We want a small flying saucer toy for kids of eight and up, to play with in the living room. No remote: you switch it on, it hovers by itself, and when you hold a hand under it, it climbs away. It should notice the hand from about 30 cm. Keep it within 150 mm across, 110 mm tall and 25 g, so that it's harmless when it bumps into someone. It needs about six minutes of flight. It runs on 3.7 V and may draw 4.5 W in a full climb. It has to recharge within an hour from any USB Micro-B lead, because every family has one in a drawer.

It will hit the ceiling and it will fall from there, so think of 2.4 m onto a hard floor, again and again. Hair and fingers must stay out of any gears, the edge of the toy has to be soft, and if something jams it, it must cut its own power. The on/off switch should be easy to reach from above while the toy stands on the floor.

We plan on 200,000 a year. We're a toy moulding shop, and the tool room wants plain two-part tools; it will accept one side slide in the whole set. Assembly is done by hand with small presses and screwdrivers, and nobody on the line has time to set gear mesh or bearing play piece by piece.

## Design

**One propeller, and a body that turns the other way**

The limit is 25 g, and I aim for about 22.5 g. Hovering then takes 0.0225 × 9.81 = 0.22 N, and climbing away from a hand needs clearly more.

Four small propellers would need four motors, and sensors and control to keep the toy level. Two contra-rotating ones need a second drive, through a hollow shaft or from another motor. With a single propeller I let the reaction torque spin the whole body the other way, so that the body acts as its own gyroscope. Six pitched vanes join hub and ring, with their high edges leading, so the spin adds a little lift. The price is that only height is controlled: the toy drifts sideways as it likes.

A large, slow propeller saves power. On a 112 mm disc of 0.00985 m², hovering ideally takes 0.22^1.5 / √(2 × 1.2 × 0.00985) = 0.67 W; half the diameter would double that. A ring of 135 mm outside and 120 mm inside leaves 4 mm round the blades and stays well within 150 mm.

The ring must also be the soft edge. A solid band of polypropylene 0.7 mm thick and 16.5 mm high would weigh about 4.4 g and cushion little. Ring, vanes and hub in one piece of expanded polypropylene, about 83 cm³ at 30 g/l, weigh 2.5 g. The density matters: at 150 g/l the same body would weigh 12.5 g and use up the whole reserve for climbing. It is moulded from beads in a two-half mould, so all surfaces open toward one side or the other.

**Torque from a 7 mm motor**

I expect the propeller to need 3 mN·m at 7,000 rpm against the body, which is 2.2 W at the shaft. A 7 × 20 mm coreless motor that runs at 50,000 rpm on 3.7 V gives 3.7 / 5,236 = 0.71 mN·m per ampere. Driving the propeller directly would take over 4 A, and the cell's protection cuts at 3 A. Through 4:1 gearing, 1.4 A gives 0.99 × 4 = 4.0 mN·m before losses. That leaves a quarter for friction in motor, gears and felt; whether it is enough has to be measured.

The gears are module 0.3, with 9 and 36 teeth and centres 6.75 mm apart. Motor socket and bearing tube belong to one nylon carrier, so nobody sets the mesh. Tips and roots clear each other by at least 0.12 mm, which tolerates centres 0.1 mm off. The pinion is nylon and the wheel acetal. A screwed cover encloses both. Its hole leaves 0.3 mm round the shaft, which a hair could pass, so a felt ring in a pocket of the cover closes the gap.

The 1.5 mm shaft is hardened stainless steel and runs in two bought bronze bushes, with their middles 11 mm apart. A collar headed onto it does three jobs: it stops the wheel, carries lift to a thrust washer under the lower bush, and with an E-clip above the upper bush fixes the end play at about 0.3 mm. So there is nothing to adjust here either.

**What happens at the floor**

The toy stands on the ring. The shaft then hangs on its clip, with the propeller's stub 1.2 mm above the floor. A fall from 2.4 m brings 0.0225 × 9.81 × 2.4 = 0.53 J, if I ignore drag. The foam gives first; after 1.5 mm, with the end play taken up, the stub carries load too. Its end is solid under the shaft, so the blow runs through shaft, collar, washer and bush flange into the carrier's floor. Ribs 8 mm deep at the bearing tube spread it to rim and posts. I estimate that the ribs begin to yield at about 200 N on the shaft. The lower bush's flange rests on a ring of nylon only 0.13 mm wide. Its 1.4 mm² yield at about 110 N, taking 80 MPa for dry nylon, so it gives well before the ribs. The bush needs a wider flange, which isn't in the model yet, and then a drop test.

The polypropylene blades are 0.7 mm thick, and thicker toward the hub, so they bend at a knock. On top, a thin TPU mast is both handle and ceiling bumper; its tip is at 99.5 mm.

**Seeing a hand past the blades**

An infrared emitter and receiver look down for an echo. In the hub they would look through the turning blades. I half sink them in the ring's bore, on nearly opposite sides, where they look through the gap outside the blade tips. Black nylon cups shield them from stray light. Their wires run along two vanes to the hub.

**Cell, board and air**

Everything electric turns with the body, so there are no slip rings. The 120 mAh cell stands opposite the motor. Both weigh 3.4 g, at 7.5 and 6.75 mm from the shaft, which leaves 2.6 g·mm along that line, or 0.1 mm on the whole toy; smaller parts shift this, so balance is checked at the end.

The round board lies on top, under a polypropylene dome. Four unevenly spaced posts on the carrier pass through notches in its edge into sockets in the dome, so both fit only one way round. The charge socket stands upright. A braced pillar below it takes the plug's push, and two ribs in the dome beside it take the pull. The slide switch works through a raised pad on the dome and breaks the supply of motor and controller; the off position joins the cell to the charger.

The motor loses about 0.7 W in a hover. In a climb, motor and gears together lose 4.5 − 2.2 = 2.3 W, so the can's temperature has to be measured there. The propeller draws air through the dome's eleven slots and a slot in the board, along the motor's can and out through windows in the carrier.

At this volume the solid plastic pieces are injection moulded. Holes and notches follow the tools' opening direction; only the mast, which is parted along its axis, needs a slide, for its screw hole.

**Putting it together**

Bushes go into the carrier first, then the shaft with wheel and washer, and the clip. Motor and pinion follow from above, then the gear cover, with its self-adhesive felt ring already in, and the propeller from below. Cell, foam body with its sensors already glued in, board, four plugs and dome go on from above. The dome's four screws squeeze the foam hub by 0.4 mm at each end; glue on the carrier's flange keeps the ring square. To reach the cell, one takes off the dome, pulls the plugs and lifts the board. The gears are reached by pulling off the propeller and undoing two screws. The foam body stays glued.

**Check against the brief**

- Size: met, 135 mm across of 150 and 99.5 mm tall of 110.
- Mass: I aim for 22.5 g of the 25 g, if the foam's density is held. The model leaves out the board's small components and the glue, so a finished toy has to be weighed.
- Hover and climb: to be tested. I estimate 0.31 N in a climb, 1.4 times the weight.
- 3.7 V and 4.5 W: one lithium cell. A climb at 3.2 V and 1.4 A takes 4.5 W in the motor alone, with no margin; to be measured. The board's own draw comes on top, so in a climb the controller is to hold the motor back until both together stay within 4.5 W, by firmware that is still to be written; the thrust left has to be measured.
- Six minutes: to be tested. The cell allows an average of 0.12 / 0.1 = 1.2 A, between hover at about 1 A and climb at 1.4 A.
- Charging: 120 mAh at 0.18 A takes 40 minutes plus the slow end, from any Micro-B lead; whether that fits the hour is to be tested.
- Hand at 30 cm: to be tested; I expect about 35 cm.
- Ceiling knocks and repeated falls from 2.4 m: to be tested once the lower bush has its wider flange, with the carrier as the weak spot.
- Gears out of reach: met for fingers. Against hair, the felt ring closes the 0.3 mm gap round the shaft; whether it keeps every hair out is to be tested, and its drag has to be measured.
- Harmless blades: missed. The propeller is guarded at its rim, but fingers can reach it from below and between the vanes. A plastic and a thickness have to be found that make the blades soft enough not to hurt a finger at full speed, and be tested for that; thrust and flight time have to be measured with them.
- Jam: the controller is to limit the current to 2 A and cut a stalled motor, by firmware that is still to be written; a resettable fuse backs it up. Nothing senses the motor's heat, so this is to be tested.
- Soft edge and switch on top: met, with a foam ring 7.5 mm wide and a knob that stands 1.4 mm above its pad.
- Tools: met, with one slide.
- Assembly: missed so far. There is no mesh or play to set, and board and sensors are bought ready soldered, because the line has only presses and screwdrivers. The emitter's plug can't pass the 0.8 mm holes of its sleeve, so the supplier gets our sleeves and solders the wires on with the emitter in place. But body, sensors and their wires also need hot glue; would you allow a hot-glue gun on the line?

The model below still lacks the softer blades and the wider bush flange. I won't release it before they are in, the question of the glue is settled, the firmware with its power cap and jam cut-off is written, and all the tests above are passed.

design.py (build123d, millimetres) builds the pieces and their assembly, and ends with product, the parts list, where each made piece names the folder of its shop programs. Its other words: bodies: what moves as one, the first standing still; joins: how the copies of a body hold; joints: a tree, each at 0 in the pose drawn; holds_by: the pair that keeps a setting, or hand, or load; flexible: thin and springy; stops: copies that meet at the end of a range; couples: gears, screws, belts and cables; cables: drawn only; order: each copy with the way it comes from, and how far; show: about six seconds of the product at work; spins: how it spins; yearly: how many are made in a year; spec: the ratings, loads, sizes and flows of such a product; drives: what moves each axis; balances: it walks, flies, swims or balances. Part 1 of 2:

FILE: design.py
"""Mini UFO induction flyer: a foam saucer that spins against its one geared propeller, and climbs when its infrared echo finds a hand."""

import functools
import math

from build123d import *


# Foam body
RING_D, RING_BORE, RING_BOTTOM, RING_TOP = 135, 120, 0, 16.5
RING_WAIST, RING_HALF = 11, (RING_D - RING_BORE) / 4  # the widest line
RING_FOOT, RING_FLARE = 1.4, 8  # radius under the bore, and the angle at which the bore opens toward it
RING_SECTION = [  # outward from the crest, and height
    (-3.05, 7), (-RING_HALF, RING_WAIST), (-3.5, 13.3), (-2.2, 15.5), (0, RING_TOP), (2.2, 15.5), (3.5, 13.3), (RING_HALF, RING_WAIST), (2.75, 6.6), (0.7, 2),
]
HUB_D, HUB_BOTTOM, HUB_TOP, HUB_ROUND = 47.2, 21, 41, 4.5
VANES, VANE_BLEND = 6, 1.5
VANE_FULLNESS, VANE_TAPER = 2.5, 0.25  # of the section, which is deeper at the nose than at the tail
VANE = [  # x; tail y, z; nose y, z; depth over and under the chord; camber of the underside
    (20, -2, 30.5, 7, 34.5, 4.5, 5, 1.5),
    (29, -8.5, 24.5, 8, 35, 6.5, 3, 2.5),
    (38, -13, 17, 8.5, 34.5, 7, 2, 2),
    (46, -14.5, 13, 8.5, 32, 8.5, 2, 3),
    (53, -13.5, 11.5, 8.5, 27, 10, 2, 3.5),
    (58.5, -11, 11.5, 9.5, 19, 12.5, 4, 2.5),
    (62.5, -8, 12, 10, 14, 11.5, 4, 0.5),
    (65, -5.5, 11.5, 8.5, 12, 8.5, 3.5, 0),
    (66.5, -3.5, 11, 5.5, 11, 2.5, 2, 0),
]
VENT_MARKS = [(34, -3), (37, 3), (40, 6), (44, 4), (47, -8), (51, 5), (53, -3), (56, 2), (59, -4), (61, 6)]  # x, y on each vane
VENT_MARK_R, VENT_MARK_H = 1.2, 0.25
RING_MARKS, RING_MARK_FIRST, RING_MARK_STEP, RING_MARK_AT = 4, 18, 9, RING_SECTION[5]  # on the ring's shoulder, between two vanes
DASHES, DASH_FIRST, DASH_STEP, DASH_L, DASH_W, DASH_DEPTH = 8, 14, 4.5, 4, 0.8, 0.25  # on the ring's crest, between two vanes
VANE_DASHES, VANE_DASH_L = [(27.5, 4.4), (31, 5), (34.5, 5.5)], 2.8  # x, y on each vane's crest
PIP_D, PIP_VANE, PIP_AT = 3.6, 5, (53.5, -12.5, 12)  # left by the mould on one vane's tail
FILL_D, FILL_Y, FILL_Z = 6, RING_D / 2 + 0.1, RING_WAIST + 0.2  # the round mark of the fill gun, at the ring's back
SEAT_Z, SEAT_PLAY = 40, 0.1
BAY_Z, MOUTH_D, KEYWAY_W, LEDGE_R = 24, 35.6, 3, 19.2
FOAM_DRAFT, FOAM_SQUEEZE = 1, 0.4  # the dome's screws draw the dome's foot and the carrier's flange each so far into the hub

# Dome and mast
DOME_D, DOME_WALL = 41, 0.7
SKIRT_TOP, BRIM_R, BRIM_Z, BRIM_TOP = 42, 17.5, 44.5, 46.2
CAP_R, CAP_Z, NECK_ROUND = 10.5, 42.5, 0.5
BOSS_D, BOSS_BOTTOM, BOSS_TOP = 6.2, 52, 56.3
SLOT_R, SLOT_L, SLOT_W, SLOT_STEP = 15, 4.4, 2.6, 22.5
SLOT_ANGLES = [SLOT_STEP * k for k in (-2, -1, 0, 2, 3, 5, 6, 7, 8, 9, 10)]
FOOT_R, PORT_PLAY = 19.3, 0.2  # the skirt's foot, and the port round the charge socket
HOLD_X, HOLD_L = 4.4, 5  # ribs that hold the board down at each end of the charge socket
PAD_W, PAD_FRONT, PAD_BACK, PAD_TOP, PAD_CORNER = 14.4, -18, -7, 46.6, 1.6
KNOB_SLOT_L, KNOB_SLOT_W = 7, 2.7
LUG_ANGLE, LUG_W, LUG_R, LUG_TOP = 197, 4.5, 23, 42
SCREW_R, SCREW_ANGLES = 17, [SLOT_STEP * k for k in (1, 6.5, 8.5, 14.5)]
SCREW_SEAT_Z, SCREW_SEAT_D, SCREW_BOSS_D, SCREW_FLOOR = 43.8, 2.5, 3.9, 1
MAST_TOP, COLLAR_D, COLLAR_H, STEM_D, STEM_TOP_D = 99.5, 6.8, 2, 2.7, 2.4
FLANGE_D, FLANGE_Z, FLANGE_H, TIP_D = 6.3, 94.8, 1.2, 3.8
MAST_HOLE_D, MAST_PIN_D, MAST_PILOT_D = 3, 2.9, 0.85  # a solid pin, screwed into the boss from inside the dome
MAST_PIN_L = BOSS_TOP - BOSS_BOTTOM - SCREW_FLOOR

# Propeller: it turns clockwise, seen from above
PROP_D, BLADE_T, ROOT_T, ROOT_L = 112, 0.7, 1.3, 14  # the blade thickens toward the hub
BLADE = [  # x; tail y, z; nose y, z; camber
    (1, 1.5, 6.2, -1.5, 7.2, 0.1),
    (7, 4.8, 4.6, -2.3, 7.8, 0.3),
    (16, 9.5, 3.4, -3, 8.2, 0.6),
    (26, 12.5, 3, -3.2, 8, 0.8),
    (37, 12, 3, -3.2, 7.6, 0.8),
    (47, 9, 3.6, -3.2, 7, 0.7),
    (52.5, 6.3, 4.2, -3.1, 6.6, 0.5),
    (55, 4.3, 4.6, -2.2, 6.2, 0.3),
    (PROP_D / 2, 2.4, 5, -0.8, 5.8, 0.1),
]
PROP_HUB_D, PROP_HUB_BOTTOM, PROP_HUB_TOP, STUB_D, STUB_BOTTOM = 4.6, 5.3, 10, 3.7, 1.5  # the toy stands and lands on its ring, with the stub clear

# Drive
MODULE, PINION_TEETH, GEAR_TEETH, SHIFT, BACKLASH, PRESSURE_ANGLE = 0.3, 9, 36, 0.4, 0.12, 20
ROOT_ROUND, DEDENDUM, GEAR_ADDENDUM = MODULE / 3, 1.5, 1.1  # the teeth run free and stay in mesh with the centres 0.1 off
MOTOR_X = MODULE * (PINION_TEETH + GEAR_TEETH) / 2
MOTOR_D, MOTOR_L, MOTOR_SHAFT_D, MOTOR_SHAFT_L = 7, 20, 1, 4.5  # 0720 coreless motor
PINION_H, PINION_END, PINION_ADDENDUM, PINION_PRESS = 3.8, 0.6, 0.8, 0.06  # its closed end stops on the motor's shaft
GEAR_H, GEAR_FACE_Z, GEAR_FACE, GEAR_HUB_D, GEAR_WEB, GEAR_RIM_R, GEAR_PRESS = 3, 1.2, 1.8, 4, 0.8, 4, 0.05
SHAFT_D, JOURNAL_D, SHAFT_L, SHAFT_BOTTOM, SHAFT_CHAMFER = 1.5, 1.46, 28.5, 4.5, 0.15
GEAR_SEAT_D, SHAFT_COLLAR_D, SHAFT_COLLAR_T = 2, 3, 0.6
CLIP_GROOVE_D, CLIP_D, CLIP_T = 1.2, 3, 0.3  # DIN 6799 size 1.2
BUSH_D, BUSH_L, BUSH_FLANGE_D, BUSH_FLANGE_T = 3, 2.5, 3.5, 0.4
WASHER_D, WASHER_BORE, WASHER_T = 3.4, 1.6, 0.2
END_PLAY, PRESS, PLUG_GRIP, PLAY, LEAD_IN = 0.3, 0.1, 0.04, 0.1, 0.3

# Carrier and gear cover
WALL, DRAFT, CORNER = 0.6, 0.6, 0.2
PLATE_D, PLATE_Z, RIM_D, RIM_TOP = 37.4, 18, 39.6, HUB_BOTTOM + FOAM_SQUEEZE
FLOOR_Z = PLATE_Z + WALL
RIB_T, RIB_H, SPOKE_W, WINDOW_R, WINDOW_CORNER = 0.85, 8, 2.2, 17.2, 0.8  # the ribs fall from this height at the bearing tube to the rim's
TUBE_D, TUBE_BORE, TUBE_TOP, BUSH_RELIEF = 4.7, 2.6, 31, 0.2
SOCKET_D, SOCKET_BORE, SOCKET_H, SOCKET_RIB_D, PINION_HOLE_D = 9.1, 7.6, 7, 1.4, 4
POST_D, POST_CORE_D, POST_CORE_L, POST_TOP = 2.9, 1.4, 15, SCREW_SEAT_Z - SCREW_FLOOR
SPIGOT_HOLE_D, FIN_L = 2.6, 2.6  # the posts' tops pass through the board into the dome's bosses; the board lies on their fins
PILLAR_D, PILLARS = 2.1, [(0, -16.1), (0, 14.7)]  # under the board, below switch and charge socket
SCREW_D, SCREW_HEAD_D, SCREW_HEAD_H, PILOT_D, CLEAR_D, DOME_SCREW_L, COVER_SCREW_L = 1.2, 2.3, 1, 0.95, 1.4, 6, 5  # 1.2 tapping screws
PILOT_DEPTH = DOME_SCREW_L - SCREW_FLOOR + 0.6
TRAY_H, TRAY_PLAY, TRAY_CORNER = 10, 0.3, 0.5
WELL_R, LOBE_R, COVER_H, COVER_HOLE_D = 6.3, 2.9, 5.6, 2.1
FELT_D, FELT_T = 4.4, 1  # a ring that keeps hair out of the cover's hole
LIP_H, EAR_Y, EAR_D, EAR_T, COVER_BOSS_D, COVER_BOSS_H = 0.7, 8.8, 3.4, 1.2, 2.5, 4.5
WASHER_Z = PLATE_Z - BUSH_FLANGE_T - WASHER_T
GEAR_Z = WASHER_Z - SHAFT_COLLAR_T - GEAR_H
PINION_Z = FLOOR_Z - MOTOR_SHAFT_L - PINION_END
CLIP_Z = TUBE_TOP + BUSH_FLANGE_T + END_PLAY

# Electrics
CELL_T, CELL_L, CELL_H, CELL_X, CELL_Y = 5, 25, 17, -7.5, 0.5  # 501723 pouch with 2 more for its protection circuit; it balances the motor
TAPE_W, TAPE_L, TAPE_T, TAPE_CORNER = 4, 20, 1, 1
CUSHION_W, CUSHION_L, CUSHION_T = 4, 12, 4  # the board squeezes it by 30%
CELL_TOP = FLOOR_Z + TAPE_T + CELL_H
BOARD_D, BOARD_T, MOTOR_GAP = 36, 0.6, 0.8
BOARD_Z = FLOOR_Z + MOTOR_L + MOTOR_GAP  # it stops the motor before the pinion leaves the wheel
BOARD_TOP = BOARD_Z + BOARD_T
MOTOR_SLOT_L, MOTOR_SLOT_W, MOTOR_SLIT_Y, MOTOR_SLIT_W = 11, 6, -3.9, 2.2  # for the motor's cooling air; its lead comes in from the edge, through the slit
LEAD_NOTCH_Y, LEAD_NOTCH_W, BOARD_CORNER = 13.5, 4.6, 1  # for the cell's lead, open to the edge
SWITCH_Y, SWITCH_L, SWITCH_W, SWITCH_H, SWITCH_TRAVEL, SWITCH_PITCH, KNOB_W, KNOB_H = -14.2, 11.6, 4, 5, 3, 3, 2, 3
SWITCH_HOLE_D = 1
CHARGE_Y, CHARGE_H, USB_L, USB_W, USB_BEVEL, USB_SHELL, USB_DEPTH = 15.3, 5, 6.9, 1.85, 0.75, 0.3, 3.5  # USB Micro-B, upright
CHARGE_LEGS, LEG_SLOT_W = [(-2.8, -1.075, 1.2), (2.8, -1.075, 1.2), (0, 1.075, 1.6)], 0.5  # x, y and length of their slots, as for Molex 105133
JACK_L, JACK_H, JACK_PITCH, JACK_WALL, JACK_FLOOR = 4.3, 1.4, 1.2, 0.7, 0.2  # JST ACH
WIRE_D, WIRE_BEND, WIRE_Z = 0.5, 2, BOARD_TOP + 0.8  # 30 AWG

# Infrared pair, half sunk in the ring's bore above the blades' tips, and the notches for its wires
EMITTER_ANGLE, EMITTER_R, EMITTER_NOTCH = 184.5, 59.6, 208
RECEIVER_ANGLE, RECEIVER_R, RECEIVER_NOTCH = -16, 59.9, 4
NOTCH_W, NOTCH_Z, NOTCH_TOP = 3, 39.8, 41.4
LED_D, LED_L, LED_FLANGE_D, LED_FLANGE_T, LED_LEAD_L, LED_PITCH = 3, 4.2, 3.8, 1, 1.8, 2.54  # 3 mm LED
SLEEVE_D, SLEEVE_Z, SLEEVE_L, LEAD_HOLE_D = 5.3, 10, 8, 0.8
EMITTER_Z = SLEEVE_Z + SLEEVE_L - WALL - LED_FLANGE_T
EMITTER_TOP = EMITTER_Z + LED_FLANGE_T + LED_LEAD_L
RECEIVER_W, RECEIVER_L, RECEIVER_H, LENS_D = 3, 6.8, 2.2, 2  # Vishay Heimdall package
HOOD_Z, HOOD_H, HOOD_SLOT_X, HOOD_SLOT_W, HOOD_SLOT_H = 9.5, 4.5, -0.5, 1.8, 2.6  # its mouth stays above the blades when thrust bends them up
HOOD_W, HOOD_L, HOOD_TOP = RECEIVER_W + PLAY + 2 * WALL, RECEIVER_L + PLAY + 2 * WALL, HOOD_Z + HOOD_H
RECEIVER_Z = HOOD_TOP - WALL - RECEIVER_H


def polar(radius, angle, z=0):
    return Vector(radius * math.cos(math.radians(angle)), radius * math.sin(math.radians(angle)), z)


def facing(radius, angle, z=0):
    """A place whose x points outward."""
    return Location(polar(radius, angle, z), (0, 0, angle))


SCREWS = [polar(SCREW_R, angle) for angle in SCREW_ANGLES]
EARS = [(0, EAR_Y), (0, -EAR_Y)]
JACKS = {  # ways, place, and the angle at which the lead leaves
    "cell": (3, Vector(CELL_X, 6.5, 0), 270),
    "motor": (2, Vector(-1.5, -6.8, 0), 0),
    "emitter": (2, polar(12.5, EMITTER_NOTCH), EMITTER_NOTCH),
    "receiver": (3, polar(14, RECEIVER_NOTCH), RECEIVER_NOTCH),
}
ON_FLOOR = (Align.CENTER, Align.CENTER, Align.MIN)
HANGING = (Align.CENTER, Align.CENTER, Align.MAX)


def lean(height, angle=DRAFT):
    return height * math.tan(math.radians(angle))


def fair(rows):
    """The rows, with one more on a smooth curve between each two."""
    before, after = ([3 * a - 3 * b + c for a, b, c in zip(*end)] for end in (rows[:3], rows[:-4:-1]))
    run, out = [before, *rows, after], [rows[0]]
    for four in zip(run, run[1:], run[2:], run[3:]):
        out += [[(9 * (b + c) - a - d) / 16 for a, b, c, d in zip(*four)], four[2]]
    return out


def vane_curve(start, x, tail_y, tail_z, nose_y, nose_z, over, under, camber, count):
    """Half of a rounded, cambered section that rises from tail to nose and stands upright at both; it starts so many degrees past the nose."""

    def point(turn):
        reach = (abs(math.cos(turn)) ** VANE_FULLNESS + abs(math.sin(turn)) ** VANE_FULLNESS) ** (-1 / VANE_FULLNESS)
        u, v = reach * math.cos(turn), reach * math.sin(turn)
        depth = (over * v if v > 0 else under * v + camber * abs(1 - u * u) ** 1.5 * (1 + u / 2)) * (1 + VANE_TAPER * u)
        return Vector(x, (nose_y + tail_y + u * (nose_y - tail_y)) / 2, (nose_z + tail_z + u * (nose_z - tail_z)) / 2 + depth)

    step = math.pi / count
    turns = [math.radians(start) + k * step for k in range(count + 1)]
    ways = [(point(turn + step / 100) - point(turn - step / 100)) * 50 for turn in (turns[0], turns[-1])]
    return Edge.make_spline([point(turn) for turn in turns], ways, parameters=list(range(count + 1)), scale=False)


def vane_outline(*row):
    return Wire([vane_curve(start, *row, count) for start, count in ((-45, 10), (135, 12))])


def on_top(shape, x, y):
    """The point of the upper face over x, y, and its normal."""
    return max(shape.find_intersection_points(Axis((x, y, 0), (0, 0, 1))), key=lambda hit: hit[0].Z)


@functools.cache
def vane():
    """Solid, with the marks of the mould's steam vents on its upper face."""
    with BuildPart() as part:
        loft([Face(vane_outline(*row)) for row in fair(VANE)])
        marks, dashes = ([on_top(part.part, x, y) for x, y in spots] for spots in (VENT_MARKS, VANE_DASHES))
        with Locations([Plane(point - normal * (VENT_MARK_R - VENT_MARK_H), z_dir=normal) * Rot(90, 0, -90) for point, normal in marks]):
            Sphere(VENT_MARK_R)
        run = dashes[-1][0] - dashes[0][0]
        with Locations([Plane(point - normal * DASH_DEPTH, x_dir=run - normal * run.dot(normal), z_dir=normal) for point, normal in dashes]):
            Box(VANE_DASH_L, DASH_W, 1, align=ON_FLOOR, mode=Mode.SUBTRACT)
    return part.part


def ring_marks():
    """Places on the ring's shoulder."""
    outward, z = RING_MARK_AT
    return [facing(RING_D / 2 - RING_HALF + outward, 360 / VANES * k + RING_MARK_FIRST + RING_MARK_STEP * i, z) for k in range(VANES) for i in range(RING_MARKS)]


def sensor_channels(grow=0):
    """In the ring's bore, so much larger all round: sleeve and hood go up them, and the sensors look down them; the emitter's wires leave by the slot."""
    with BuildPart() as part:
        with Locations(facing(EMITTER_R, EMITTER_ANGLE) * Rot(0, 0, 180)):
            Cylinder(SLEEVE_D / 2 + PLAY / 2 + grow, SLEEVE_Z + SLEEVE_L + grow, align=ON_FLOOR)
        with BuildSketch(Plane(facing(EMITTER_R - 3, EMITTER_ANGLE))):
            SlotCenterToCenter(5, LED_FLANGE_D + 2 * PLAY + 2 * grow)
        extrude(amount=EMITTER_TOP + WIRE_BEND + WIRE_D + grow)
        with BuildSketch(Plane(facing(RECEIVER_R, RECEIVER_ANGLE))):
            RectangleRounded(HOOD_W + PLAY + 2 * grow, HOOD_L + PLAY + 2 * grow, WALL)
        extrude(amount=HOOD_TOP + grow)
    return part.part


@functools.cache
def make_body():
    outer, inner, hub = RING_D / 2, RING_BORE / 2, HUB_D / 2
    crest, between_vanes = (outer + inner) / 2, Plane.XZ.rotated((0, 0, 180 / VANES))
    seat, ledge, mouth = DOME_D / 2 + SEAT_PLAY, SEAT_Z + FOAM_SQUEEZE, MOUTH_D / 2
    with BuildPart() as part:
        # Ring: a round crest, a bore that opens downward, and an outside that tucks in toward the foot
        with BuildSketch(between_vanes):
            with BuildLine():
                foot = inner + lean(RING_WAIST - RING_BOTTOM - RING_FOOT, RING_FLARE)
                heel = RadiusArc((foot, RING_BOTTOM + RING_FOOT), (foot + RING_FOOT, RING_BOTTOM), -RING_FOOT)
                Spline(heel @ 0, *[(crest + r, z) for r, z in RING_SECTION], heel @ 1, tangents=((0, 1), (-1, 0)))
            make_face()
        revolve()

        # Hub and vanes
        with BuildSketch(between_vanes) as section:
            Polygon((0, HUB_BOTTOM), (hub, HUB_BOTTOM), (hub, HUB_TOP), (0, HUB_TOP), align=None)
            fillet(section.vertices().group_by(Axis.X)[-1].sort_by(Axis.Y)[0], HUB_ROUND)
            fillet(section.vertices().group_by(Axis.X)[-1].sort_by(Axis.Y)[-1], 0.5)
        revolve()
        with PolarLocations(0, VANES):
            add(vane())
        fillet(part.edges(Select.NEW), VANE_BLEND)

        # Marks of the mould
        with BuildSketch(Plane.XY.offset(RING_TOP - DASH_DEPTH)):
            with Locations([facing(crest, 360 / VANES * k + DASH_FIRST + DASH_STEP * i) for k in range(VANES) for i in range(DASHES)]):
                Rectangle(DASH_W, DASH_L)
        extrude(amount=1, mode=Mode.SUBTRACT)
        with Locations(Rot(0, 0, 360 / VANES * PIP_VANE) * Pos(PIP_AT) * Rot(0, 0, 90)):
            Sphere(PIP_D / 2)
        with Locations([mark * Rot(0, 45, 0) * Pos(0, 0, VENT_MARK_H - VENT_MARK_R) * Rot(90, 0, -90) for mark in ring_marks()]):
            Sphere(VENT_MARK_R)
        with BuildSketch(Plane((0, FILL_Y, FILL_Z), x_dir=(0, 0, 1), z_dir=(0, -1, 0))):
            Circle(FILL_D / 2)
        extrude(amount=RING_HALF)

        # Bay of board and drive: a ledge all round carries the dome, and keyways in the mouth centre the posts and take their torque
        with BuildSketch(between_vanes):
            Polygon((0, HUB_BOTTOM), (mouth + LEAD_IN, HUB_BOTTOM), (mouth, HUB_BOTTOM + 1), (mouth + PLAY, BAY_Z - 1), (LEDGE_R - lean(ledge - BAY_Z, FOAM_DRAFT), BAY_Z),
                    (LEDGE_R, ledge), (seat, ledge), (seat, HUB_TOP), (0, HUB_TOP), align=None)
        revolve(mode=Mode.SUBTRACT)
        with BuildSketch(Plane.XY.offset(HUB_BOTTOM)):
            with Locations([facing(SCREW_R - 1, angle) for angle in SCREW_ANGLES]):
                SlotCenterToCenter(2, KEYWAY_W)
        extrude(amount=BAY_Z - HUB_BOTTOM + 1, mode=Mode.SUBTRACT)

        # Notches in the rim for the dome's lug and the sensors' wires
        with Locations(facing(seat + 1, LUG_ANGLE + 2, SEAT_Z)):
            Box(8, LUG_W + 2, 2, align=ON_FLOOR, mode=Mode.SUBTRACT)
        with Locations(facing(seat, EMITTER_NOTCH, NOTCH_Z), facing(seat, RECEIVER_NOTCH, NOTCH_Z)):
            Box(8, NOTCH_W, 3, align=ON_FLOOR, mode=Mode.SUBTRACT)
        add(sensor_channels(), mode=Mode.SUBTRACT)
    return part.part


def dome_form(inset):
    """Skirt, brim, cap and switch pad as one solid, so far under the outside."""
    rim, cap = DOME_D / 2 - inset, CAP_R - inset
    neck = BRIM_TOP - inset
    neck_r = math.sqrt(cap**2 - (neck - CAP_Z) ** 2)
    with BuildPart() as part:
        with BuildSketch(Plane.XZ) as section:
            with BuildLine():
                skirt = Polyline((0, CAP_Z + cap), (0, SEAT_Z), (rim, SEAT_Z), (rim - lean(SKIRT_TOP - SEAT_Z, 3), SKIRT_TOP - inset / 2))
                brim = Line((BRIM_R - inset / 4, BRIM_Z - inset), (neck_r, neck))
                TangentArc(brim @ 0, skirt @ 1, tangent=-(brim % 0))
                RadiusArc((neck_r, neck), (0, CAP_Z + cap), -cap)
            make_face()
            fillet(section.vertices().sort_by_distance((neck_r, neck))[0], NECK_ROUND + inset)
        revolve()
        with BuildSketch(Plane.XY.offset(PAD_TOP - inset)):
            with Locations((0, (PAD_FRONT + PAD_BACK) / 2)):
                RectangleRounded(PAD_W - 2 * inset, PAD_BACK - PAD_FRONT - 2 * inset, PAD_CORNER - inset)
        extrude(amount=-(PAD_TOP - SKIRT_TOP), taper=-2)
    return part.part


def usb_outline(grow):
    """The mouth of a USB Micro-B socket, so much larger all round; its bevelled side faces -y."""
    with BuildSketch() as sketch:
        Rectangle(USB_L + 2 * grow, USB_W + 2 * grow)
        chamfer(sketch.vertices().group_by(Axis.Y)[0], USB_BEVEL + grow / 2)
        fillet(sketch.vertices(), 0.2 + grow / 2)
    return sketch.sketch


@functools.cache
def make_dome():
    with BuildPart() as part:
        add(dome_form(0))
        with BuildSketch(Plane(facing(DOME_D / 2, LUG_ANGLE, SEAT_Z))):
            RectangleRounded(2 * LUG_R - DOME_D, LUG_W, 0.8)
        extrude(amount=LUG_TOP - SEAT_Z)
        add(dome_form(DOME_WALL), mode=Mode.SUBTRACT)

        # A foot inside the skirt widens its seat on the foam; it keeps clear of the screw bosses, so that the skirt doesn't sink
        with BuildPart():
            with BuildSketch(Plane.XZ):
                Polygon((FOOT_R, SEAT_Z), (DOME_D / 2 - DOME_WALL / 2, SEAT_Z), (DOME_D / 2 - DOME_WALL * 0.7, SKIRT_TOP), (FOOT_R - PLAY, SKIRT_TOP + 1.3), align=None)
            revolve()
            with Locations(SCREWS):
                Cylinder(SCREW_BOSS_D / 2 + 1, BRIM_TOP, align=ON_FLOOR, mode=Mode.SUBTRACT)

        # Boss for the mast, with a floor for its screw
        with BuildSketch(Plane.XZ):
            Polygon((0, BOSS_BOTTOM), (BOSS_D / 2 + 0.6, BOSS_BOTTOM), (BOSS_D / 2 + 0.6, CAP_Z + CAP_R - 0.8), (BOSS_D / 2 + 0.1, CAP_Z + CAP_R), (BOSS_D / 2, BOSS_TOP), (0, BOSS_TOP), align=None)
        revolve()
        with Locations((0, 0, BOSS_TOP)):
            CounterSinkHole(MAST_HOLE_D / 2, MAST_HOLE_D / 2 + LEAD_IN, MAST_PIN_L, 60)
            Hole(CLEAR_D / 2, BOSS_TOP - BOSS_BOTTOM)

        # Screw bosses: their sockets find the carrier's posts, and their ends clamp the board
        with BuildPart():
            with BuildSketch(Plane.XY.offset(BOARD_TOP)):
                with Locations(SCREWS):
                    Circle(SCREW_BOSS_D / 2)
            extrude(amount=BRIM_TOP - BOARD_TOP, taper=-DRAFT)
            with BuildPart(mode=Mode.INTERSECT):
                add(dome_form(DOME_WALL * 0.7))
        with Locations([screw + (0, 0, SCREW_SEAT_Z) for screw in SCREWS]):
            Cylinder(SCREW_SEAT_D / 2, 3, align=ON_FLOOR, mode=Mode.SUBTRACT)
            Hole(CLEAR_D / 2, SCREW_FLOOR)
        with Locations([Location(screw + (0, 0, BOARD_TOP), (180, 0, 0)) for screw in SCREWS]):
            CounterSinkHole(SPIGOT_HOLE_D / 2, SPIGOT_HOLE_D / 2 + CORNER, POST_TOP - BOARD_TOP, 60)

        # Two ribs from the skirt lie on the board beside the charge socket, and take the pull of its plug
        with BuildPart():
            with BuildSketch(Plane.XY.offset(BOARD_TOP)):
                with Locations([(side * HOLD_X, CHARGE_Y) for side in (1, -1)]):
                    Rectangle(DOME_WALL, HOLD_L, align=(Align.CENTER, Align.MIN))
            extrude(amount=BRIM_TOP - BOARD_TOP, taper=-DRAFT)
            with BuildPart(mode=Mode.INTERSECT):
                add(dome_form(DOME_WALL * 0.7))

        # Vent slots, charge port, the knob's slot and the wires' notches
        with BuildSketch(Plane.XY.offset(SKIRT_TOP)):
            with Locations([facing(SLOT_R, angle) for angle in SLOT_ANGLES]):
                RectangleRounded(SLOT_L, SLOT_W, 0.4)
            with Locations((0, CHARGE_Y)):
                add(usb_outline(USB_SHELL + PORT_PLAY))
            with Locations((0, SWITCH_Y)):
                RectangleRounded(KNOB_SLOT_L, KNOB_SLOT_W, 0.4)
        extrude(amount=PAD_TOP - SKIRT_TOP, mode=Mode.SUBTRACT)
        with Locations(facing(DOME_D / 2, EMITTER_NOTCH, NOTCH_TOP), facing(DOME_D / 2, RECEIVER_NOTCH, NOTCH_TOP)):
            Box(4, NOTCH_W, 2, align=HANGING, mode=Mode.SUBTRACT)
    return part.part


def make_mast():
    """Grip and ceiling bumper, which bends aside at a knock. Origin under the collar."""
    flange, top, pin = FLANGE_Z - BOSS_TOP, MAST_TOP - BOSS_TOP, MAST_PIN_D / 2
    with BuildPart() as part:
        with BuildSketch(Plane.XZ):
            with BuildLine():
                Polyline((0, top), (0, -MAST_PIN_L), (pin - LEAD_IN, -MAST_PIN_L), (pin, LEAD_IN - MAST_PIN_L), (pin, 0), (COLLAR_D / 2, 0), (COLLAR_D / 2, COLLAR_H - 0.7))
                RadiusArc((COLLAR_D / 2, COLLAR_H - 0.7), (COLLAR_D / 2 - 0.7, COLLAR_H), -0.7)
                Line((COLLAR_D / 2 - 0.7, COLLAR_H), (STEM_D / 2 + 1, COLLAR_H))
                RadiusArc((STEM_D / 2 + 1, COLLAR_H), (STEM_D / 2, COLLAR_H + 1), 1)
                Line((STEM_D / 2, COLLAR_H + 1), (STEM_TOP_D / 2, flange - 2))
                under = TangentArc((STEM_TOP_D / 2, flange - 2), (FLANGE_D / 2 - FLANGE_H / 2, flange), tangent=(0, 1))
                ThreePointArc(under @ 1, (FLANGE_D / 2, flange + FLANGE_H / 2), (FLANGE_D / 2 - FLANGE_H / 2, flange + FLANGE_H))
                RadiusArc((FLANGE_D / 2 - FLANGE_H / 2, flange + FLANGE_H), (TIP_D / 2, flange + FLANGE_H + 0.65), 0.65)
                Line((TIP_D / 2, flange + FLANGE_H + 0.65), (TIP_D / 2, top - TIP_D / 2))
                RadiusArc((TIP_D / 2, top - TIP_D / 2), (0, top), -TIP_D / 2)
            make_face()
        revolve()
        with Locations(Location((0, 0, -MAST_PIN_L), (180, 0, 0))):
            add(pilot_hole(PILOT_DEPTH, MAST_PILOT_D), mode=Mode.SUBTRACT)
    return part.part


@functools.cache
def blade():
    """A cambered plate with round edges, along +x."""
    with BuildPart() as part:
        for x, tail_y, tail_z, nose_y, nose_z, camber in fair(BLADE):
            with BuildSketch(Plane.YZ.offset(x)):
                with BuildLine(mode=Mode.PRIVATE):
                    middle = ThreePointArc((nose_y, nose_z), ((nose_y + tail_y) / 2, (nose_z + tail_z) / 2 + camber), (tail_y, tail_z))
                SlotArc(middle, BLADE_T + (ROOT_T - BLADE_T) * max(0, 1 - x / ROOT_L) ** 2)
        loft()
    return part.part


@functools.cache
def make_propeller():
    with BuildPart() as part:
        with BuildSketch(Plane.XZ) as section:
            Polygon((0, STUB_BOTTOM), (STUB_D / 2, STUB_BOTTOM), (STUB_D / 2 + lean(3, 1), PROP_HUB_BOTTOM - 0.5), (PROP_HUB_D / 2, PROP_HUB_BOTTOM),
                    (PROP_HUB_D / 2, PROP_HUB_TOP - 1), (PROP_HUB_D / 2 - 0.7, PROP_HUB_TOP), (0, PROP_HUB_TOP), align=None)
            fillet(section.vertices().group_by(Axis.Y)[0].sort_by(Axis.X)[-1], 1.2)
        revolve()
        with PolarLocations(0, 2):
            add(blade())
        with Locations((0, 0, PROP_HUB_TOP)):
            CounterSinkHole((SHAFT_D - PRESS) / 2, SHAFT_D / 2 + 0.2, PROP_HUB_TOP - SHAFT_BOTTOM, 60)
    return part.part


def well_outline(inset):
    """The room round main gear and pinion."""
    big, small = WELL_R - inset, LOBE_R - inset
    touch = math.degrees(math.acos((big - small) / MOTOR_X))
    with BuildSketch() as sketch:
        with BuildLine():
            wheel = CenterArc((0, 0), big, touch, 360 - 2 * touch)
            lobe = CenterArc((MOTOR_X, 0), small, -touch, 2 * touch)
            Line(wheel @ 1, lobe @ 0)
            Line(lobe @ 1, wheel @ 0)
        make_face()
    return sketch.sketch


def pilot_hole(depth, diameter=PILOT_D):
    """For a tapping screw, downward from its mouth, with a lead-in and the core pin's draft."""
    with BuildPart() as part:
        with BuildSketch(Plane.XZ):
            Polygon((0, 0), (0, -depth), (diameter / 2 - lean(depth) / 2, -depth), (diameter / 2 + lean(depth) / 2, -LEAD_IN), (CLEAR_D / 2, 0), align=None)
        revolve()
    return part.part


def tray_outline(grow):
    """The room for the cell, so much larger all round."""
    with BuildSketch() as sketch:
        with Locations((CELL_X, CELL_Y)):
            RectangleRounded(CELL_T + 2 * (TRAY_PLAY + grow), CELL_L + 2 * (TRAY_PLAY + grow), TRAY_CORNER + grow)
    return sketch.sketch


def rib_outlines(width):
    """From the bearing tube to the rim and to the cell's tray, and from tray and motor socket on to rim and posts."""
    with BuildSketch() as sketch:
        Rectangle(width, PLATE_D - WALL)
        Rectangle(-CELL_X, width, align=(Align.MAX, Align.CENTER))
        side = CELL_X + CELL_T / 2 + TRAY_PLAY + RIB_T / 2 - TRAY_CORNER - RIB_T
        with Locations((side, 0)):
            Rectangle(width, 2 * math.sqrt((PLATE_D / 2 - WALL / 2) ** 2 - side**2) - CORNER)
        for screw in SCREWS:
            start = Vector(MOTOR_X, 0) if screw.X > 0 else Vector(CELL_X, screw.Y * 0.7)
            with Locations(Plane(start, x_dir=screw - start, z_dir=(0, 0, 1)).location):
                Rectangle((screw - start).length, width, align=(Align.MIN, Align.CENTER))
        with Locations((MOTOR_X, 0)):
            Circle(SOCKET_BORE / 2 + PLAY, mode=Mode.SUBTRACT)
        add(tray_outline(RIB_T / 2), mode=Mode.SUBTRACT)
    return sketch.sketch


def window_outlines():
    """Round the motor, between gear cover, ribs and posts: the propeller draws all the air from the dome's slots past the motor and out through them."""
    with BuildSketch() as sketch:
        Circle(WINDOW_R)
        add(well_outline(-WALL), mode=Mode.SUBTRACT)
        with Locations((EAR_D / 2, 0)):
            Rectangle(PLATE_D, PLATE_D, align=(Align.MAX, Align.CENTER), mode=Mode.SUBTRACT)
        add(rib_outlines(SPOKE_W), mode=Mode.SUBTRACT)
        with Locations((MOTOR_X, 0)):
            Circle(SOCKET_D / 2 + 2 * CORNER, mode=Mode.SUBTRACT)
        with Locations(SCREWS):
            Circle(POST_D / 2 + 2 * CORNER, mode=Mode.SUBTRACT)
        offset(amount=-WINDOW_CORNER, kind=Kind.INTERSECTION)
        offset(amount=WINDOW_CORNER)
    return sketch.sketch


@functools.cache
def make_carrier():
    """The lower hub: it holds shaft, motor and cell, and its posts carry board and dome."""
    plate, seat, rim_foot = PLATE_D / 2, BUSH_D / 2 + BUSH_RELIEF / 2, PLATE_D / 2 - WALL - 0.1
    with BuildPart() as part:
        # Floor, with a flange on which the foam hub is glued
        with BuildSketch(Plane.XZ) as section:
            Polygon((0, PLATE_Z), (plate - 0.05, PLATE_Z), (plate, RIM_TOP - WALL), (RIM_D / 2, RIM_TOP - WALL), (RIM_D / 2, RIM_TOP), (plate - WALL, RIM_TOP), (rim_foot, FLOOR_Z), (0, FLOOR_Z), align=None)
            for corner, radius in (((plate, PLATE_Z), 2 * WALL), ((rim_foot, FLOOR_Z), WALL), ((plate, RIM_TOP - WALL), CORNER)):
                fillet(section.vertices().sort_by_distance(corner)[0], radius)
        revolve()

        # The cell's tray, the cover's bosses, motor socket, bearing tube and posts
        with BuildSketch(Plane.XY.offset(FLOOR_Z)):
            add(tray_outline(RIB_T))
        extrude(amount=TRAY_H, taper=DRAFT)
        for places, diameter, height in ((EARS, COVER_BOSS_D, COVER_BOSS_H), ([(MOTOR_X, 0)], SOCKET_D, SOCKET_H), ([(0, 0)], TUBE_D, TUBE_TOP - FLOOR_Z), (SCREWS, POST_D, POST_TOP - FLOOR_Z)):
            with Locations((0, 0, FLOOR_Z)), Locations(places):
                Cone(diameter / 2, diameter / 2 - lean(height), height, align=ON_FLOOR)
        chamfer(part.edges().group_by(Axis.Z)[-1], 0.1)
        with BuildSketch(Plane.XY.offset(FLOOR_Z)):
            Rectangle(MOTOR_X, TUBE_D - 2 * WALL, align=(Align.MIN, Align.CENTER))  # ties the socket to the tube
        extrude(amount=SOCKET_H, taper=DRAFT)
        floor = part.faces().filter_by(Plane.XY).group_by(Axis.Z)[1][0]
        fillet([edge for wire in floor.inner_wires() for edge in wire.edges()], CORNER)

        # Pillars and the posts' fins, on which the board lies
        with BuildSketch(Plane.XY.offset(FLOOR_Z)):
            with Locations(PILLARS):
                Circle(PILLAR_D / 2)
            with Locations([facing(SCREW_R, angle) for angle in SCREW_ANGLES]):
                Rectangle(FIN_L, RIB_T + CORNER, align=(Align.MAX, Align.CENTER))
        extrude(amount=BOARD_Z - FLOOR_Z, taper=DRAFT)

        # Two webs, to the tray's corner and to the bearing tube, brace the charge socket's pillar against the push of its plug
        with BuildSketch(Plane.XY.offset(FLOOR_Z)):
            pillar = Vector(PILLARS[1])
            for end in (Vector(CELL_X + CELL_T / 2, CELL_Y + CELL_L / 2), Vector(0, 0)):
                with Locations(Plane(pillar, x_dir=end - pillar, z_dir=(0, 0, 1)).location):
                    Rectangle((end - pillar).length, RIB_T, align=(Align.MIN, Align.CENTER))
        extrude(amount=TRAY_H, taper=DRAFT)

        # Deep ribs lead the lift, and the blow of a hard landing, from the bearing tube to rim and posts; windows lie between them
        with BuildPart():
            with BuildSketch(Plane.XY.offset(FLOOR_Z)):
                add(rib_outlines(RIB_T))
            extrude(amount=TRAY_H, taper=DRAFT)
            with BuildSketch(Plane.XZ):
                Polygon((0, FLOOR_Z), (plate, FLOOR_Z), (plate, RIM_TOP - CORNER), (plate - 2 * WALL, RIM_TOP - CORNER), (TUBE_D, FLOOR_Z + RIB_H), (0, FLOOR_Z + RIB_H), align=None)
            revolve(mode=Mode.INTERSECT)
        with BuildSketch(Plane.XY.offset(PLATE_Z)):
            add(window_outlines())
        extrude(amount=WALL, mode=Mode.SUBTRACT)

        # The tray's pocket reaches above the cell's middle, and has a lead-in
        for depth, grow, angle in ((TRAY_H, lean(TRAY_H), DRAFT), (2 * LEAD_IN, LEAD_IN, 20)):
            with BuildSketch(Plane.XY.offset(FLOOR_Z + TRAY_H)):
                add(tray_outline(grow))
            extrude(amount=-depth, taper=angle, mode=Mode.SUBTRACT)

        # Pilot lip for the gear cover
        with BuildSketch(Plane.XY.offset(PLATE_Z)):
            add(well_outline(PLAY))
            add(well_outline(PLAY + WALL), mode=Mode.SUBTRACT)
        extrude(amount=-LIP_H)

        # The socket's bore, whose four ribs grip the motor's can on straight lands
        with BuildPart(mode=Mode.SUBTRACT):
            with Locations((MOTOR_X, 0, FLOOR_Z)):
                Cone(SOCKET_BORE / 2 - lean(SOCKET_H), SOCKET_BORE / 2, SOCKET_H, align=ON_FLOOR)
                with PolarLocations(SOCKET_BORE / 2, 4, 45):
                    Cone(SOCKET_RIB_D / 2, SOCKET_RIB_D / 2 - lean(SOCKET_H), SOCKET_H, align=ON_FLOOR, mode=Mode.SUBTRACT)
                Cylinder((MOTOR_D - PRESS) / 2, SOCKET_H, align=ON_FLOOR)
                Cylinder(PINION_HOLE_D / 2, WALL, align=HANGING)
            with Locations((MOTOR_X, 0, FLOOR_Z + SOCKET_H)):
                Cone(MOTOR_D / 2 - 0.1, SOCKET_BORE / 2 + 0.05, 0.8, align=HANGING)

        # Bush seats: three flats grip each bush, and the thin wall springs between them
        with BuildSketch(Plane.XZ):
            Polygon((0, PLATE_Z), (TUBE_BORE / 2 + 0.07, PLATE_Z), (TUBE_BORE / 2, (PLATE_Z + TUBE_TOP) / 2), (TUBE_BORE / 2 + 0.07, TUBE_TOP), (0, TUBE_TOP), align=None)
        revolve(mode=Mode.SUBTRACT)
        for mouth in (Plane.XY.offset(PLATE_Z), -Plane.XY.offset(TUBE_TOP)):
            with BuildSketch(mouth):
                Circle(seat)
                RegularPolygon((BUSH_D - PRESS) / 2, 3, major_radius=False, mode=Mode.INTERSECT)
            extrude(amount=BUSH_L, mode=Mode.SUBTRACT)
            with Locations(mouth):
                Cone(seat + 0.02, seat - 2 * PRESS, LEAD_IN, align=ON_FLOOR, mode=Mode.SUBTRACT)

        # Pilot holes; the posts are cored from below
        with Locations([screw + (0, 0, PLATE_Z) for screw in SCREWS]):
            Cone(POST_CORE_D / 2, POST_CORE_D / 2 - lean(POST_CORE_L), POST_CORE_L, align=ON_FLOOR, mode=Mode.SUBTRACT)
        with Locations([screw + (0, 0, POST_TOP) for screw in SCREWS]):
            add(pilot_hole(PILOT_DEPTH), mode=Mode.SUBTRACT)
        with Locations([Location((*ear, PLATE_Z), (180, 0, 0)) for ear in EARS]):
            add(pilot_hole(COVER_BOSS_H), mode=Mode.SUBTRACT)
    return part.part


@functools.cache
def make_gear_cover():
    """Origin on the face that meets the carrier."""
    with BuildPart() as part:
        with BuildSketch():
            add(well_outline(-WALL))
        extrude(amount=-COVER_H, taper=1)
        fillet(part.edges().group_by(Axis.Z)[0], 2 * WALL)
        with BuildSketch():
            SlotCenterToCenter(2 * EAR_Y, EAR_D, rotation=90)
        extrude(amount=-EAR_T)
        with BuildPart(mode=Mode.SUBTRACT) as room:
            with BuildSketch():
                add(well_outline(0))
            extrude(amount=WALL - COVER_H, taper=1)
            fillet(room.edges().group_by(Axis.Z)[0], WALL)
        chamfer(part.faces().sort_by(Axis.Z)[-1].inner_wires()[0].edges(), CORNER)
        # A pocket round the shaft, sunk below the floor, for the felt ring
        pocket = (FELT_D + PLAY) / 2
        with Locations((0, 0, -COVER_H)):
            Cone(pocket + WALL, pocket + WALL + lean(FELT_T), FELT_T, align=HANGING)
        with Locations((0, 0, WALL - COVER_H)):
            Cone(pocket, pocket + lean(FELT_T), FELT_T, align=HANGING, mode=Mode.SUBTRACT)
        Hole(COVER_HOLE_D / 2)
        with Locations(EARS):
            Hole(CLEAR_D / 2)
    return part.part


def gear_outline(teeth, shift, addendum):
    """Involute teeth; the first points along +x."""
    pitch, alpha = MODULE * teeth / 2, math.radians(PRESSURE_ANGLE)
    base, tip, root = pitch * math.cos(alpha), pitch + MODULE * (addendum + shift), pitch - MODULE * (DEDENDUM - shift)
    thickness = MODULE * (math.pi / 2 + 2 * shift * math.tan(alpha)) - BACKLASH / 2

    def half_angle(radius):
        roll = math.acos(min(base / radius, 1))
        return math.degrees(thickness / (2 * pitch) + math.tan(alpha) - alpha - math.tan(roll) + roll)

    radii = [root, *(base + (tip - base) * k / 4 for k in range(5))]
    with BuildSketch() as sketch:
        with BuildLine():
            for k in range(teeth):
                middle, step = 360 * k / teeth, 360 / teeth
                for side in (-1, 1):
                    Line([polar(r, middle + side * half_angle(r)) for r in radii[:2]])
                    Spline([polar(r, middle + side * half_angle(r)) for r in radii[1:]])
                ThreePointArc(polar(tip, middle - half_angle(tip)), polar(tip, middle), polar(tip, middle + half_angle(tip)))
                ThreePointArc(polar(root, middle + half_angle(root)), polar(root, middle + step / 2), polar(root, middle + step - half_angle(root)))
        make_face()
        fillet(sketch.vertices().group_by(lambda corner: round(Vector(corner).length, 2))[0], ROOT_ROUND)
    return sketch.sketch


@functools.cache
def make_main_gear():
    """Acetal wheel, pressed on a knurl up to the shaft's collar; it carries torque only."""
    with BuildPart() as part:
        with BuildSketch(Plane.XY.offset(GEAR_FACE_Z)):
            add(gear_outline(GEAR_TEETH, -SHIFT, GEAR_ADDENDUM))
        extrude(amount=GEAR_FACE)
        with Locations((0, 0, GEAR_FACE_Z)):
            Cone(GEAR_RIM_R, GEAR_RIM_R - 0.2, GEAR_FACE - GEAR_WEB, align=ON_FLOOR, mode=Mode.SUBTRACT)
        Cylinder(GEAR_HUB_D / 2, GEAR_H, align=ON_FLOOR)
        fillet(part.edges(Select.NEW) + part.edges().filter_by(GeomType.CIRCLE).filter_by(lambda edge: abs(edge.radius - GEAR_RIM_R + 0.2) < 0.01), CORNER)
        with Locations((0, 0, GEAR_H)):
            CounterSinkHole((GEAR_SEAT_D - GEAR_PRESS) / 2, GEAR_SEAT_D / 2 + 0.15, GEAR_H, 60)
    return part.part


@functools.cache
def make_pinion():
    """Nylon, with its bore as moulded, pressed home on the motor's knurled shaft."""
    with BuildPart() as part:
        with BuildSketch():
            add(gear_outline(PINION_TEETH, SHIFT, PINION_ADDENDUM))
        extrude(amount=PINION_H)
        with Locations((0, 0, PINION_H)):
            CounterSinkHole((MOTOR_SHAFT_D - PINION_PRESS) / 2, MOTOR_SHAFT_D / 2 + 0.1, PINION_H - PINION_END, 60)
    return part.part


SEAT_FROM, COLLAR_FROM, JOURNAL_FROM = GEAR_Z - SHAFT_BOTTOM, GEAR_Z + GEAR_H - SHAFT_BOTTOM, WASHER_Z - SHAFT_BOTTOM
GROOVE_FROM, GROOVE_W = CLIP_Z - SHAFT_BOTTOM, CLIP_T + 0.05


def shaft_profile(journal):
    """Radius and height, from the propeller's end; a cone leads the main gear onto its seat."""
    end, seat, collar, top = SHAFT_D / 2, GEAR_SEAT_D / 2, SHAFT_COLLAR_D / 2, journal / 2
    return [(0, 0), (end - SHAFT_CHAMFER, 0), (end, SHAFT_CHAMFER), (end, SEAT_FROM - 2 * (seat - end)), (seat, SEAT_FROM), (seat, COLLAR_FROM), (collar, COLLAR_FROM), (collar, JOURNAL_FROM),
            (top, JOURNAL_FROM), (top, SHAFT_L - SHAFT_CHAMFER), (top - SHAFT_CHAMFER, SHAFT_L), (0, SHAFT_L)]


def make_shaft():
    """Knurled under propeller and main gear, hardened, and ground above them. Its collar stops the gear, sets the end play, and takes lift and landings to the thrust washer."""
    with BuildPart() as part:
        with BuildSketch(Plane.XZ):
            Polygon(*shaft_profile(JOURNAL_D), align=None)
        revolve()
        with BuildSketch(Plane.XY.offset(GROOVE_FROM)):
            Circle(SHAFT_D)
            Circle(CLIP_GROOVE_D / 2, mode=Mode.SUBTRACT)
        extrude(amount=GROOVE_W, mode=Mode.SUBTRACT)
    return part.part


def make_emitter_sleeve():
    """A black cup, closed over the emitter's back and longer than its lens, so that light leaves it only downward."""
    bore, depth = (LED_FLANGE_D + PLAY) / 2, SLEEVE_L - WALL
    with BuildPart() as part:
        with BuildSketch(Plane.XZ) as section:
            Polygon((0, depth), (bore, depth), (bore + lean(depth), LEAD_IN), (bore + lean(depth) + 0.15, 0), (SLEEVE_D / 2, 0), (SLEEVE_D / 2 - lean(SLEEVE_L), SLEEVE_L), (0, SLEEVE_L), align=None)
            fillet(section.vertices().group_by(Axis.Y)[-1].sort_by(Axis.X)[-1], LEAD_IN)
        revolve()
        with Locations([(0, side * LED_PITCH / 2, SLEEVE_L) for side in (1, -1)]):
            Hole(LEAD_HOLE_D / 2, WALL)
    return part.part


def make_receiver_hood():
    """A black cup over the receiver, deeper than its lenses: it guards it, and lets it see only downward. The wires leave by the slot."""
    with BuildPart() as part:
        with BuildSketch():
            RectangleRounded(HOOD_W, HOOD_L, WALL)
        extrude(amount=HOOD_H, taper=DRAFT)
        fillet(part.edges().group_by(Axis.Z)[-1], LEAD_IN)
        with BuildPart(mode=Mode.SUBTRACT) as pocket:
            with BuildSketch(Plane.XY.offset(HOOD_H - WALL)):
                RectangleRounded(RECEIVER_W + PLAY, RECEIVER_L + PLAY, LEAD_IN)
            extrude(amount=WALL - HOOD_H, taper=-DRAFT)
            fillet(pocket.edges().group_by(Axis.Z)[-1], CORNER)
        chamfer(part.faces().sort_by(Axis.Z)[0].inner_wires()[0].edges(), 0.15)
        with Locations((HOOD_SLOT_X, HOOD_L / 2, 0)):
            Box(HOOD_SLOT_W, 3 * WALL, HOOD_SLOT_H, align=ON_FLOOR, mode=Mode.SUBTRACT)
    return part.part


def pad(width, length, thickness):
    with BuildPart() as part:
        with BuildSketch():
            RectangleRounded(width, length, TAPE_CORNER)
        extrude(amount=thickness)
    return part.part


def make_cell_pad():
    """Double-sided foam tape."""
    return pad(TAPE_W, TAPE_L, TAPE_T)


def make_cell_cushion():
    """Self-adhesive sponge between cell and board, which keeps the cell down in its tray."""
    return pad(CUSHION_W, CUSHION_L, CUSHION_T)


def switch_pins():
    return [(k * SWITCH_PITCH, 0) for k in (-1, 0, 1)]


def board_outline():
    """Four notches, unevenly spaced, take the posts and let the board in one way only. The ways for the leads are open to the edge."""
    with BuildSketch() as sketch:
        Circle(BOARD_D / 2)
        with Locations((MOTOR_X, 0)):
            SlotOverall(MOTOR_SLOT_L, MOTOR_SLOT_W, rotation=90, mode=Mode.SUBTRACT)
        with Locations((MOTOR_X, MOTOR_SLIT_Y)):
            Rectangle(BOARD_D / 2, MOTOR_SLIT_W, align=(Align.MIN, Align.CENTER), mode=Mode.SUBTRACT)
        with Locations((CELL_X, LEAD_NOTCH_Y)):
            RectangleRounded(LEAD_NOTCH_W, BOARD_D / 2, BOARD_CORNER, align=(Align.CENTER, Align.MIN), mode=Mode.SUBTRACT)
        with Locations([facing(SCREW_R + 1, angle) for angle in SCREW_ANGLES]):
            SlotCenterToCenter(2, SPIGOT_HOLE_D, mode=Mode.SUBTRACT)
    return sketch.sketch


def make_board():
    with BuildPart() as part:
        with BuildSketch():
            add(board_outline())
            with Locations([(x, SWITCH_Y) for x, _ in switch_pins()]):
                Circle(SWITCH_HOLE_D / 2, mode=Mode.SUBTRACT)
            for x, y, length in CHARGE_LEGS:
                with Locations((x, CHARGE_Y + y)):
                    SlotOverall(length, LEG_SLOT_W, mode=Mode.SUBTRACT)
        extrude(amount=BOARD_T)
    return part.part

# Bought parts


def make_motor():
    """Can and end cap; origin on the front face, shaft toward -z."""
    with BuildPart() as part:
        Cylinder(MOTOR_D / 2, MOTOR_L, align=ON_FLOOR)
        fillet(part.edges().group_by(Axis.Z)[0], 0.4)
        Cylinder(1.2, 0.6, align=HANGING)
        with Locations((0, 0, MOTOR_L - 2)):
            Cylinder(MOTOR_SHAFT_D / 2 + 0.02, MOTOR_L, align=HANGING, mode=Mode.SUBTRACT)
        with Locations((0, 0, 3)):
            Cylinder(3.05, MOTOR_L - 6, align=ON_FLOOR, mode=Mode.SUBTRACT)
    return part.part


def make_motor_rotor():
    with BuildPart() as part:
        with Locations((0, 0, -MOTOR_SHAFT_L)):
            Cylinder(MOTOR_SHAFT_D / 2, MOTOR_SHAFT_L + MOTOR_L - 2.1, align=ON_FLOOR)
        chamfer(part.edges().group_by(Axis.Z)[0], 0.1)
        with Locations((0, 0, 3.1)):
            Cylinder(2.9, MOTOR_L - 6.2, align=ON_FLOOR)
    return part.part


def make_bush():
    """Origin under the flange, which lies toward -z."""
    with BuildPart() as part:
        Cylinder(BUSH_D / 2, BUSH_L - 0.2, align=ON_FLOOR)
        chamfer(part.edges().group_by(Axis.Z)[-1], 0.15)
        Cylinder(BUSH_FLANGE_D / 2, BUSH_FLANGE_T, align=HANGING)
        Hole(SHAFT_D / 2)
    return part.part


def make_thrust_washer():
    with BuildPart() as part:
        Cylinder(WASHER_D / 2, WASHER_T, align=ON_FLOOR)
        Hole(WASHER_BORE / 2)
    return part.part


def make_felt_ring():
    with BuildPart() as part:
        Cylinder(FELT_D / 2, FELT_T, align=ON_FLOOR)
        Hole(SHAFT_D / 2 + 0.02)
    return part.part


def make_clip():
    with BuildPart() as part:
        with BuildSketch():
            Circle(CLIP_D / 2)
            Circle(CLIP_GROOVE_D / 2, mode=Mode.SUBTRACT)
            Polygon((0, 0.5), (0.5, 0.5), (CLIP_D / 2, 1), (CLIP_D / 2, -1), (0.5, -0.5), (0, -0.5), align=None, mode=Mode.SUBTRACT)
        extrude(amount=CLIP_T)
    return part.part


def make_screw(length):
    """Pan-head tapping screw with a cross recess."""
    with BuildPart() as part:
        with BuildSketch(Plane.XZ) as section:
            Polygon((0, -length), (0.1, -length), (SCREW_D / 2, 0.8 * SCREW_D - length), (SCREW_D / 2, 0), (SCREW_HEAD_D / 2, 0), (SCREW_HEAD_D / 2, SCREW_HEAD_H), (0, SCREW_HEAD_H), align=None)
            fillet(section.vertices().group_by(Axis.Y)[-1].sort_by(Axis.X)[-1], 0.45)
        revolve()
        with Locations((0, 0, SCREW_HEAD_H)):
            Box(SCREW_D, 0.3, 0.5, align=HANGING, mode=Mode.SUBTRACT)
            Box(0.3, SCREW_D, 0.5, align=HANGING, mode=Mode.SUBTRACT)
    return part.part


def make_cell():
    with BuildPart() as part:
        Box(CELL_T, CELL_L, CELL_H, align=ON_FLOOR)
        fillet(part.edges().filter_by(Axis.Y), 1)
    return part.part


def make_switch():
    with BuildPart() as part:
        Box(SWITCH_L, SWITCH_W, SWITCH_H, align=ON_FLOOR)
        with Locations((0, 0, SWITCH_H - 2.5)):
            Box(4 + SWITCH_TRAVEL, 3.1, 2.1, align=ON_FLOOR, mode=Mode.SUBTRACT)
            Box(KNOB_W + SWITCH_TRAVEL + 0.2, KNOB_W + 0.1, 3, align=ON_FLOOR, mode=Mode.SUBTRACT)
        with Locations(switch_pins()):
            Box(0.7, 0.4, BOARD_T + 0.8, align=HANGING)
    return part.part


def make_switch_knob():
    with BuildPart() as part:
        with Locations((0, 0, SWITCH_H - 2.45)):
            Box(4, 3, 2, align=ON_FLOOR)
            Box(KNOB_W, KNOB_W, KNOB_H + 2.45, align=ON_FLOOR)
        chamfer(part.edges().group_by(Axis.Z)[-1], 0.2)
    return part.part


def make_charge_socket():
    """Steel shell with three soldered legs, and the tongue inside it."""
    with BuildPart() as part:
        with BuildSketch():
            add(usb_outline(USB_SHELL))
        extrude(amount=CHARGE_H)
        with BuildSketch(Plane.XY.offset(CHARGE_H)):
            add(usb_outline(0))
        extrude(amount=-USB_DEPTH, mode=Mode.SUBTRACT)
        with Locations((0, 0.35, 0)):
            Box(5, 0.6, CHARGE_H - 0.8, align=ON_FLOOR)
        for x, y, length in CHARGE_LEGS:
            with Locations((x, y, 0)):
                Box(length - LEG_SLOT_W, USB_SHELL, BOARD_T + 0.3, align=HANGING)
    return part.part


def plug_outline(ways, grow):
    """Its two side keys let it in one way round only; the lead leaves toward +x."""
    width = JACK_PITCH * ways + 0.4
    with BuildSketch() as sketch:
        with Locations((JACK_WALL / 2, 0)):
            Rectangle(JACK_L - JACK_WALL + grow, width + grow)
        with Locations((1, 0)):
            Rectangle(0.8 + grow, width + 0.6 + grow)
    return sketch.sketch


def make_socket(ways):
    with BuildPart() as part:
        Box(JACK_L, JACK_PITCH * ways + 0.4 + 2 * JACK_WALL, JACK_H, align=ON_FLOOR)
        with BuildSketch(Plane.XY.offset(JACK_FLOOR)):
            add(plug_outline(ways, 0))
        extrude(amount=JACK_H, mode=Mode.SUBTRACT)
    return part.part


def make_plug(ways):
    with BuildPart() as part:
        with BuildSketch(Plane.XY.offset(JACK_FLOOR)):
            add(plug_outline(ways, PLUG_GRIP))
        extrude(amount=JACK_H - JACK_FLOOR)
    return part.part


def make_emitter():
    """Origin under the flange; it shines toward -z."""
    with BuildPart() as part:
        Cylinder(LED_D / 2, LED_L, align=HANGING)
        fillet(part.edges().group_by(Axis.Z)[0], LED_D / 2 - 0.05)
        Cylinder(LED_FLANGE_D / 2, LED_FLANGE_T, align=ON_FLOOR)
        with Locations([(0, side * LED_PITCH / 2, LED_FLANGE_T) for side in (1, -1)]):
            Box(0.5, 0.5, LED_LEAD_L, align=ON_FLOOR)
    return part.part


def make_receiver():
    """Its two lenses look toward -z."""
    with BuildPart() as part:
        Box(RECEIVER_W, RECEIVER_L, RECEIVER_H, align=ON_FLOOR)
        chamfer(part.edges(), CORNER)
        with Locations([(0, side * RECEIVER_L / 5, 0) for side in (1, -1)]):
            Sphere(LENS_D / 2, rotation=(90, 0, 0))
    return part.part


def jack_place(name):
    _, place, angle = JACKS[name]
    return Location(place + (0, 0, BOARD_TOP), (0, 0, angle))


if __name__ == "__main__":
    bush, dome_screw, cover_screw = make_bush(), make_screw(DOME_SCREW_L), make_screw(COVER_SCREW_L)
    socket_2, socket_3, plug_2, plug_3 = make_socket(2), make_socket(3), make_plug(2), make_plug(3)
    assembly = Compound(children=[
        Location() * make_body(),  # Body-1
        Location() * make_dome(),  # Dome-1
        Location((0, 0, BOSS_TOP)) * make_mast(),  # Mast-1
        Location() * make_propeller(),  # Propeller-1
        Location() * make_carrier(),  # Carrier-1
        Location((0, 0, PLATE_Z)) * make_gear_cover(),  # Gear cover-1
        Location((0, 0, PLATE_Z + WALL - COVER_H - FELT_T)) * make_felt_ring(),  # Felt ring-1
        Location((0, 0, SHAFT_BOTTOM)) * make_shaft(),  # Shaft-1
        Location((0, 0, GEAR_Z), (0, 0, 180 / GEAR_TEETH)) * make_main_gear(),  # Main gear-1
        Location((0, 0, WASHER_Z)) * make_thrust_washer(),  # Thrust washer-1
        Location((0, 0, PLATE_Z)) * bush,  # Bush-1
        Location((0, 0, TUBE_TOP), (180, 0, 0)) * bush,  # Bush-2
        Location((0, 0, CLIP_Z), (0, 0, 180)) * make_clip(),  # Clip-1
        Location((MOTOR_X, 0, FLOOR_Z)) * make_motor(),  # Motor-1
        Location((MOTOR_X, 0, FLOOR_Z)) * make_motor_rotor(),  # Motor rotor-1
        Location((MOTOR_X, 0, PINION_Z), (0, 0, 180)) * make_pinion(),  # Pinion-1
        Location((CELL_X, CELL_Y, FLOOR_Z)) * make_cell_pad(),  # Cell pad-1
        Location((CELL_X, CELL_Y, FLOOR_Z + TAPE_T)) * make_cell(),  # Cell-1
        Location((CELL_X, CELL_Y, CELL_TOP)) * make_cell_cushion(),  # Cell cushion-1
        Location((0, 0, BOARD_Z)) * make_board(),  # Board-1
        Location((0, SWITCH_Y, BOARD_TOP)) * make_switch(),  # Switch-1
        Location((SWITCH_TRAVEL / 2, SWITCH_Y, BOARD_TOP)) * make_switch_knob(),  # Switch knob-1
        Location((0, CHARGE_Y, BOARD_TOP)) * make_charge_socket(),  # Charge socket-1
        *[jack_place(name) * socket_2 for name in ("motor", "emitter")],  # Two-way socket
        *[jack_place(name) * socket_3 for name in ("cell", "receiver")],  # Three-way socket
        *[jack_place(name) * plug_2 for name in ("motor", "emitter")],  # Two-way plug
        *[jack_place(name) * plug_3 for name in ("cell", "receiver")],  # Three-way plug
        facing(EMITTER_R, EMITTER_ANGLE, SLEEVE_Z) * make_emitter_sleeve(),  # Emitter sleeve-1
        facing(EMITTER_R, EMITTER_ANGLE, EMITTER_Z) * make_emitter(),  # Emitter-1
        facing(RECEIVER_R, RECEIVER_ANGLE, HOOD_Z) * make_receiver_hood(),  # Receiver hood-1
        facing(RECEIVER_R, RECEIVER_ANGLE, RECEIVER_Z) * make_receiver(),  # Receiver-1
        Location((0, 0, BOSS_BOTTOM), (180, 0, 0)) * dome_screw,  # Mast screw-1
        *[Location(screw + (0, 0, SCREW_SEAT_Z)) * dome_screw for screw in SCREWS],  # Dome screw
        *[Location((*ear, PLATE_Z - EAR_T), (180, 0, 0)) * cover_screw for ear in EARS],  # Cover screw
    ])

UP, DOWN = [0, 0, 1], [0, 0, -1]
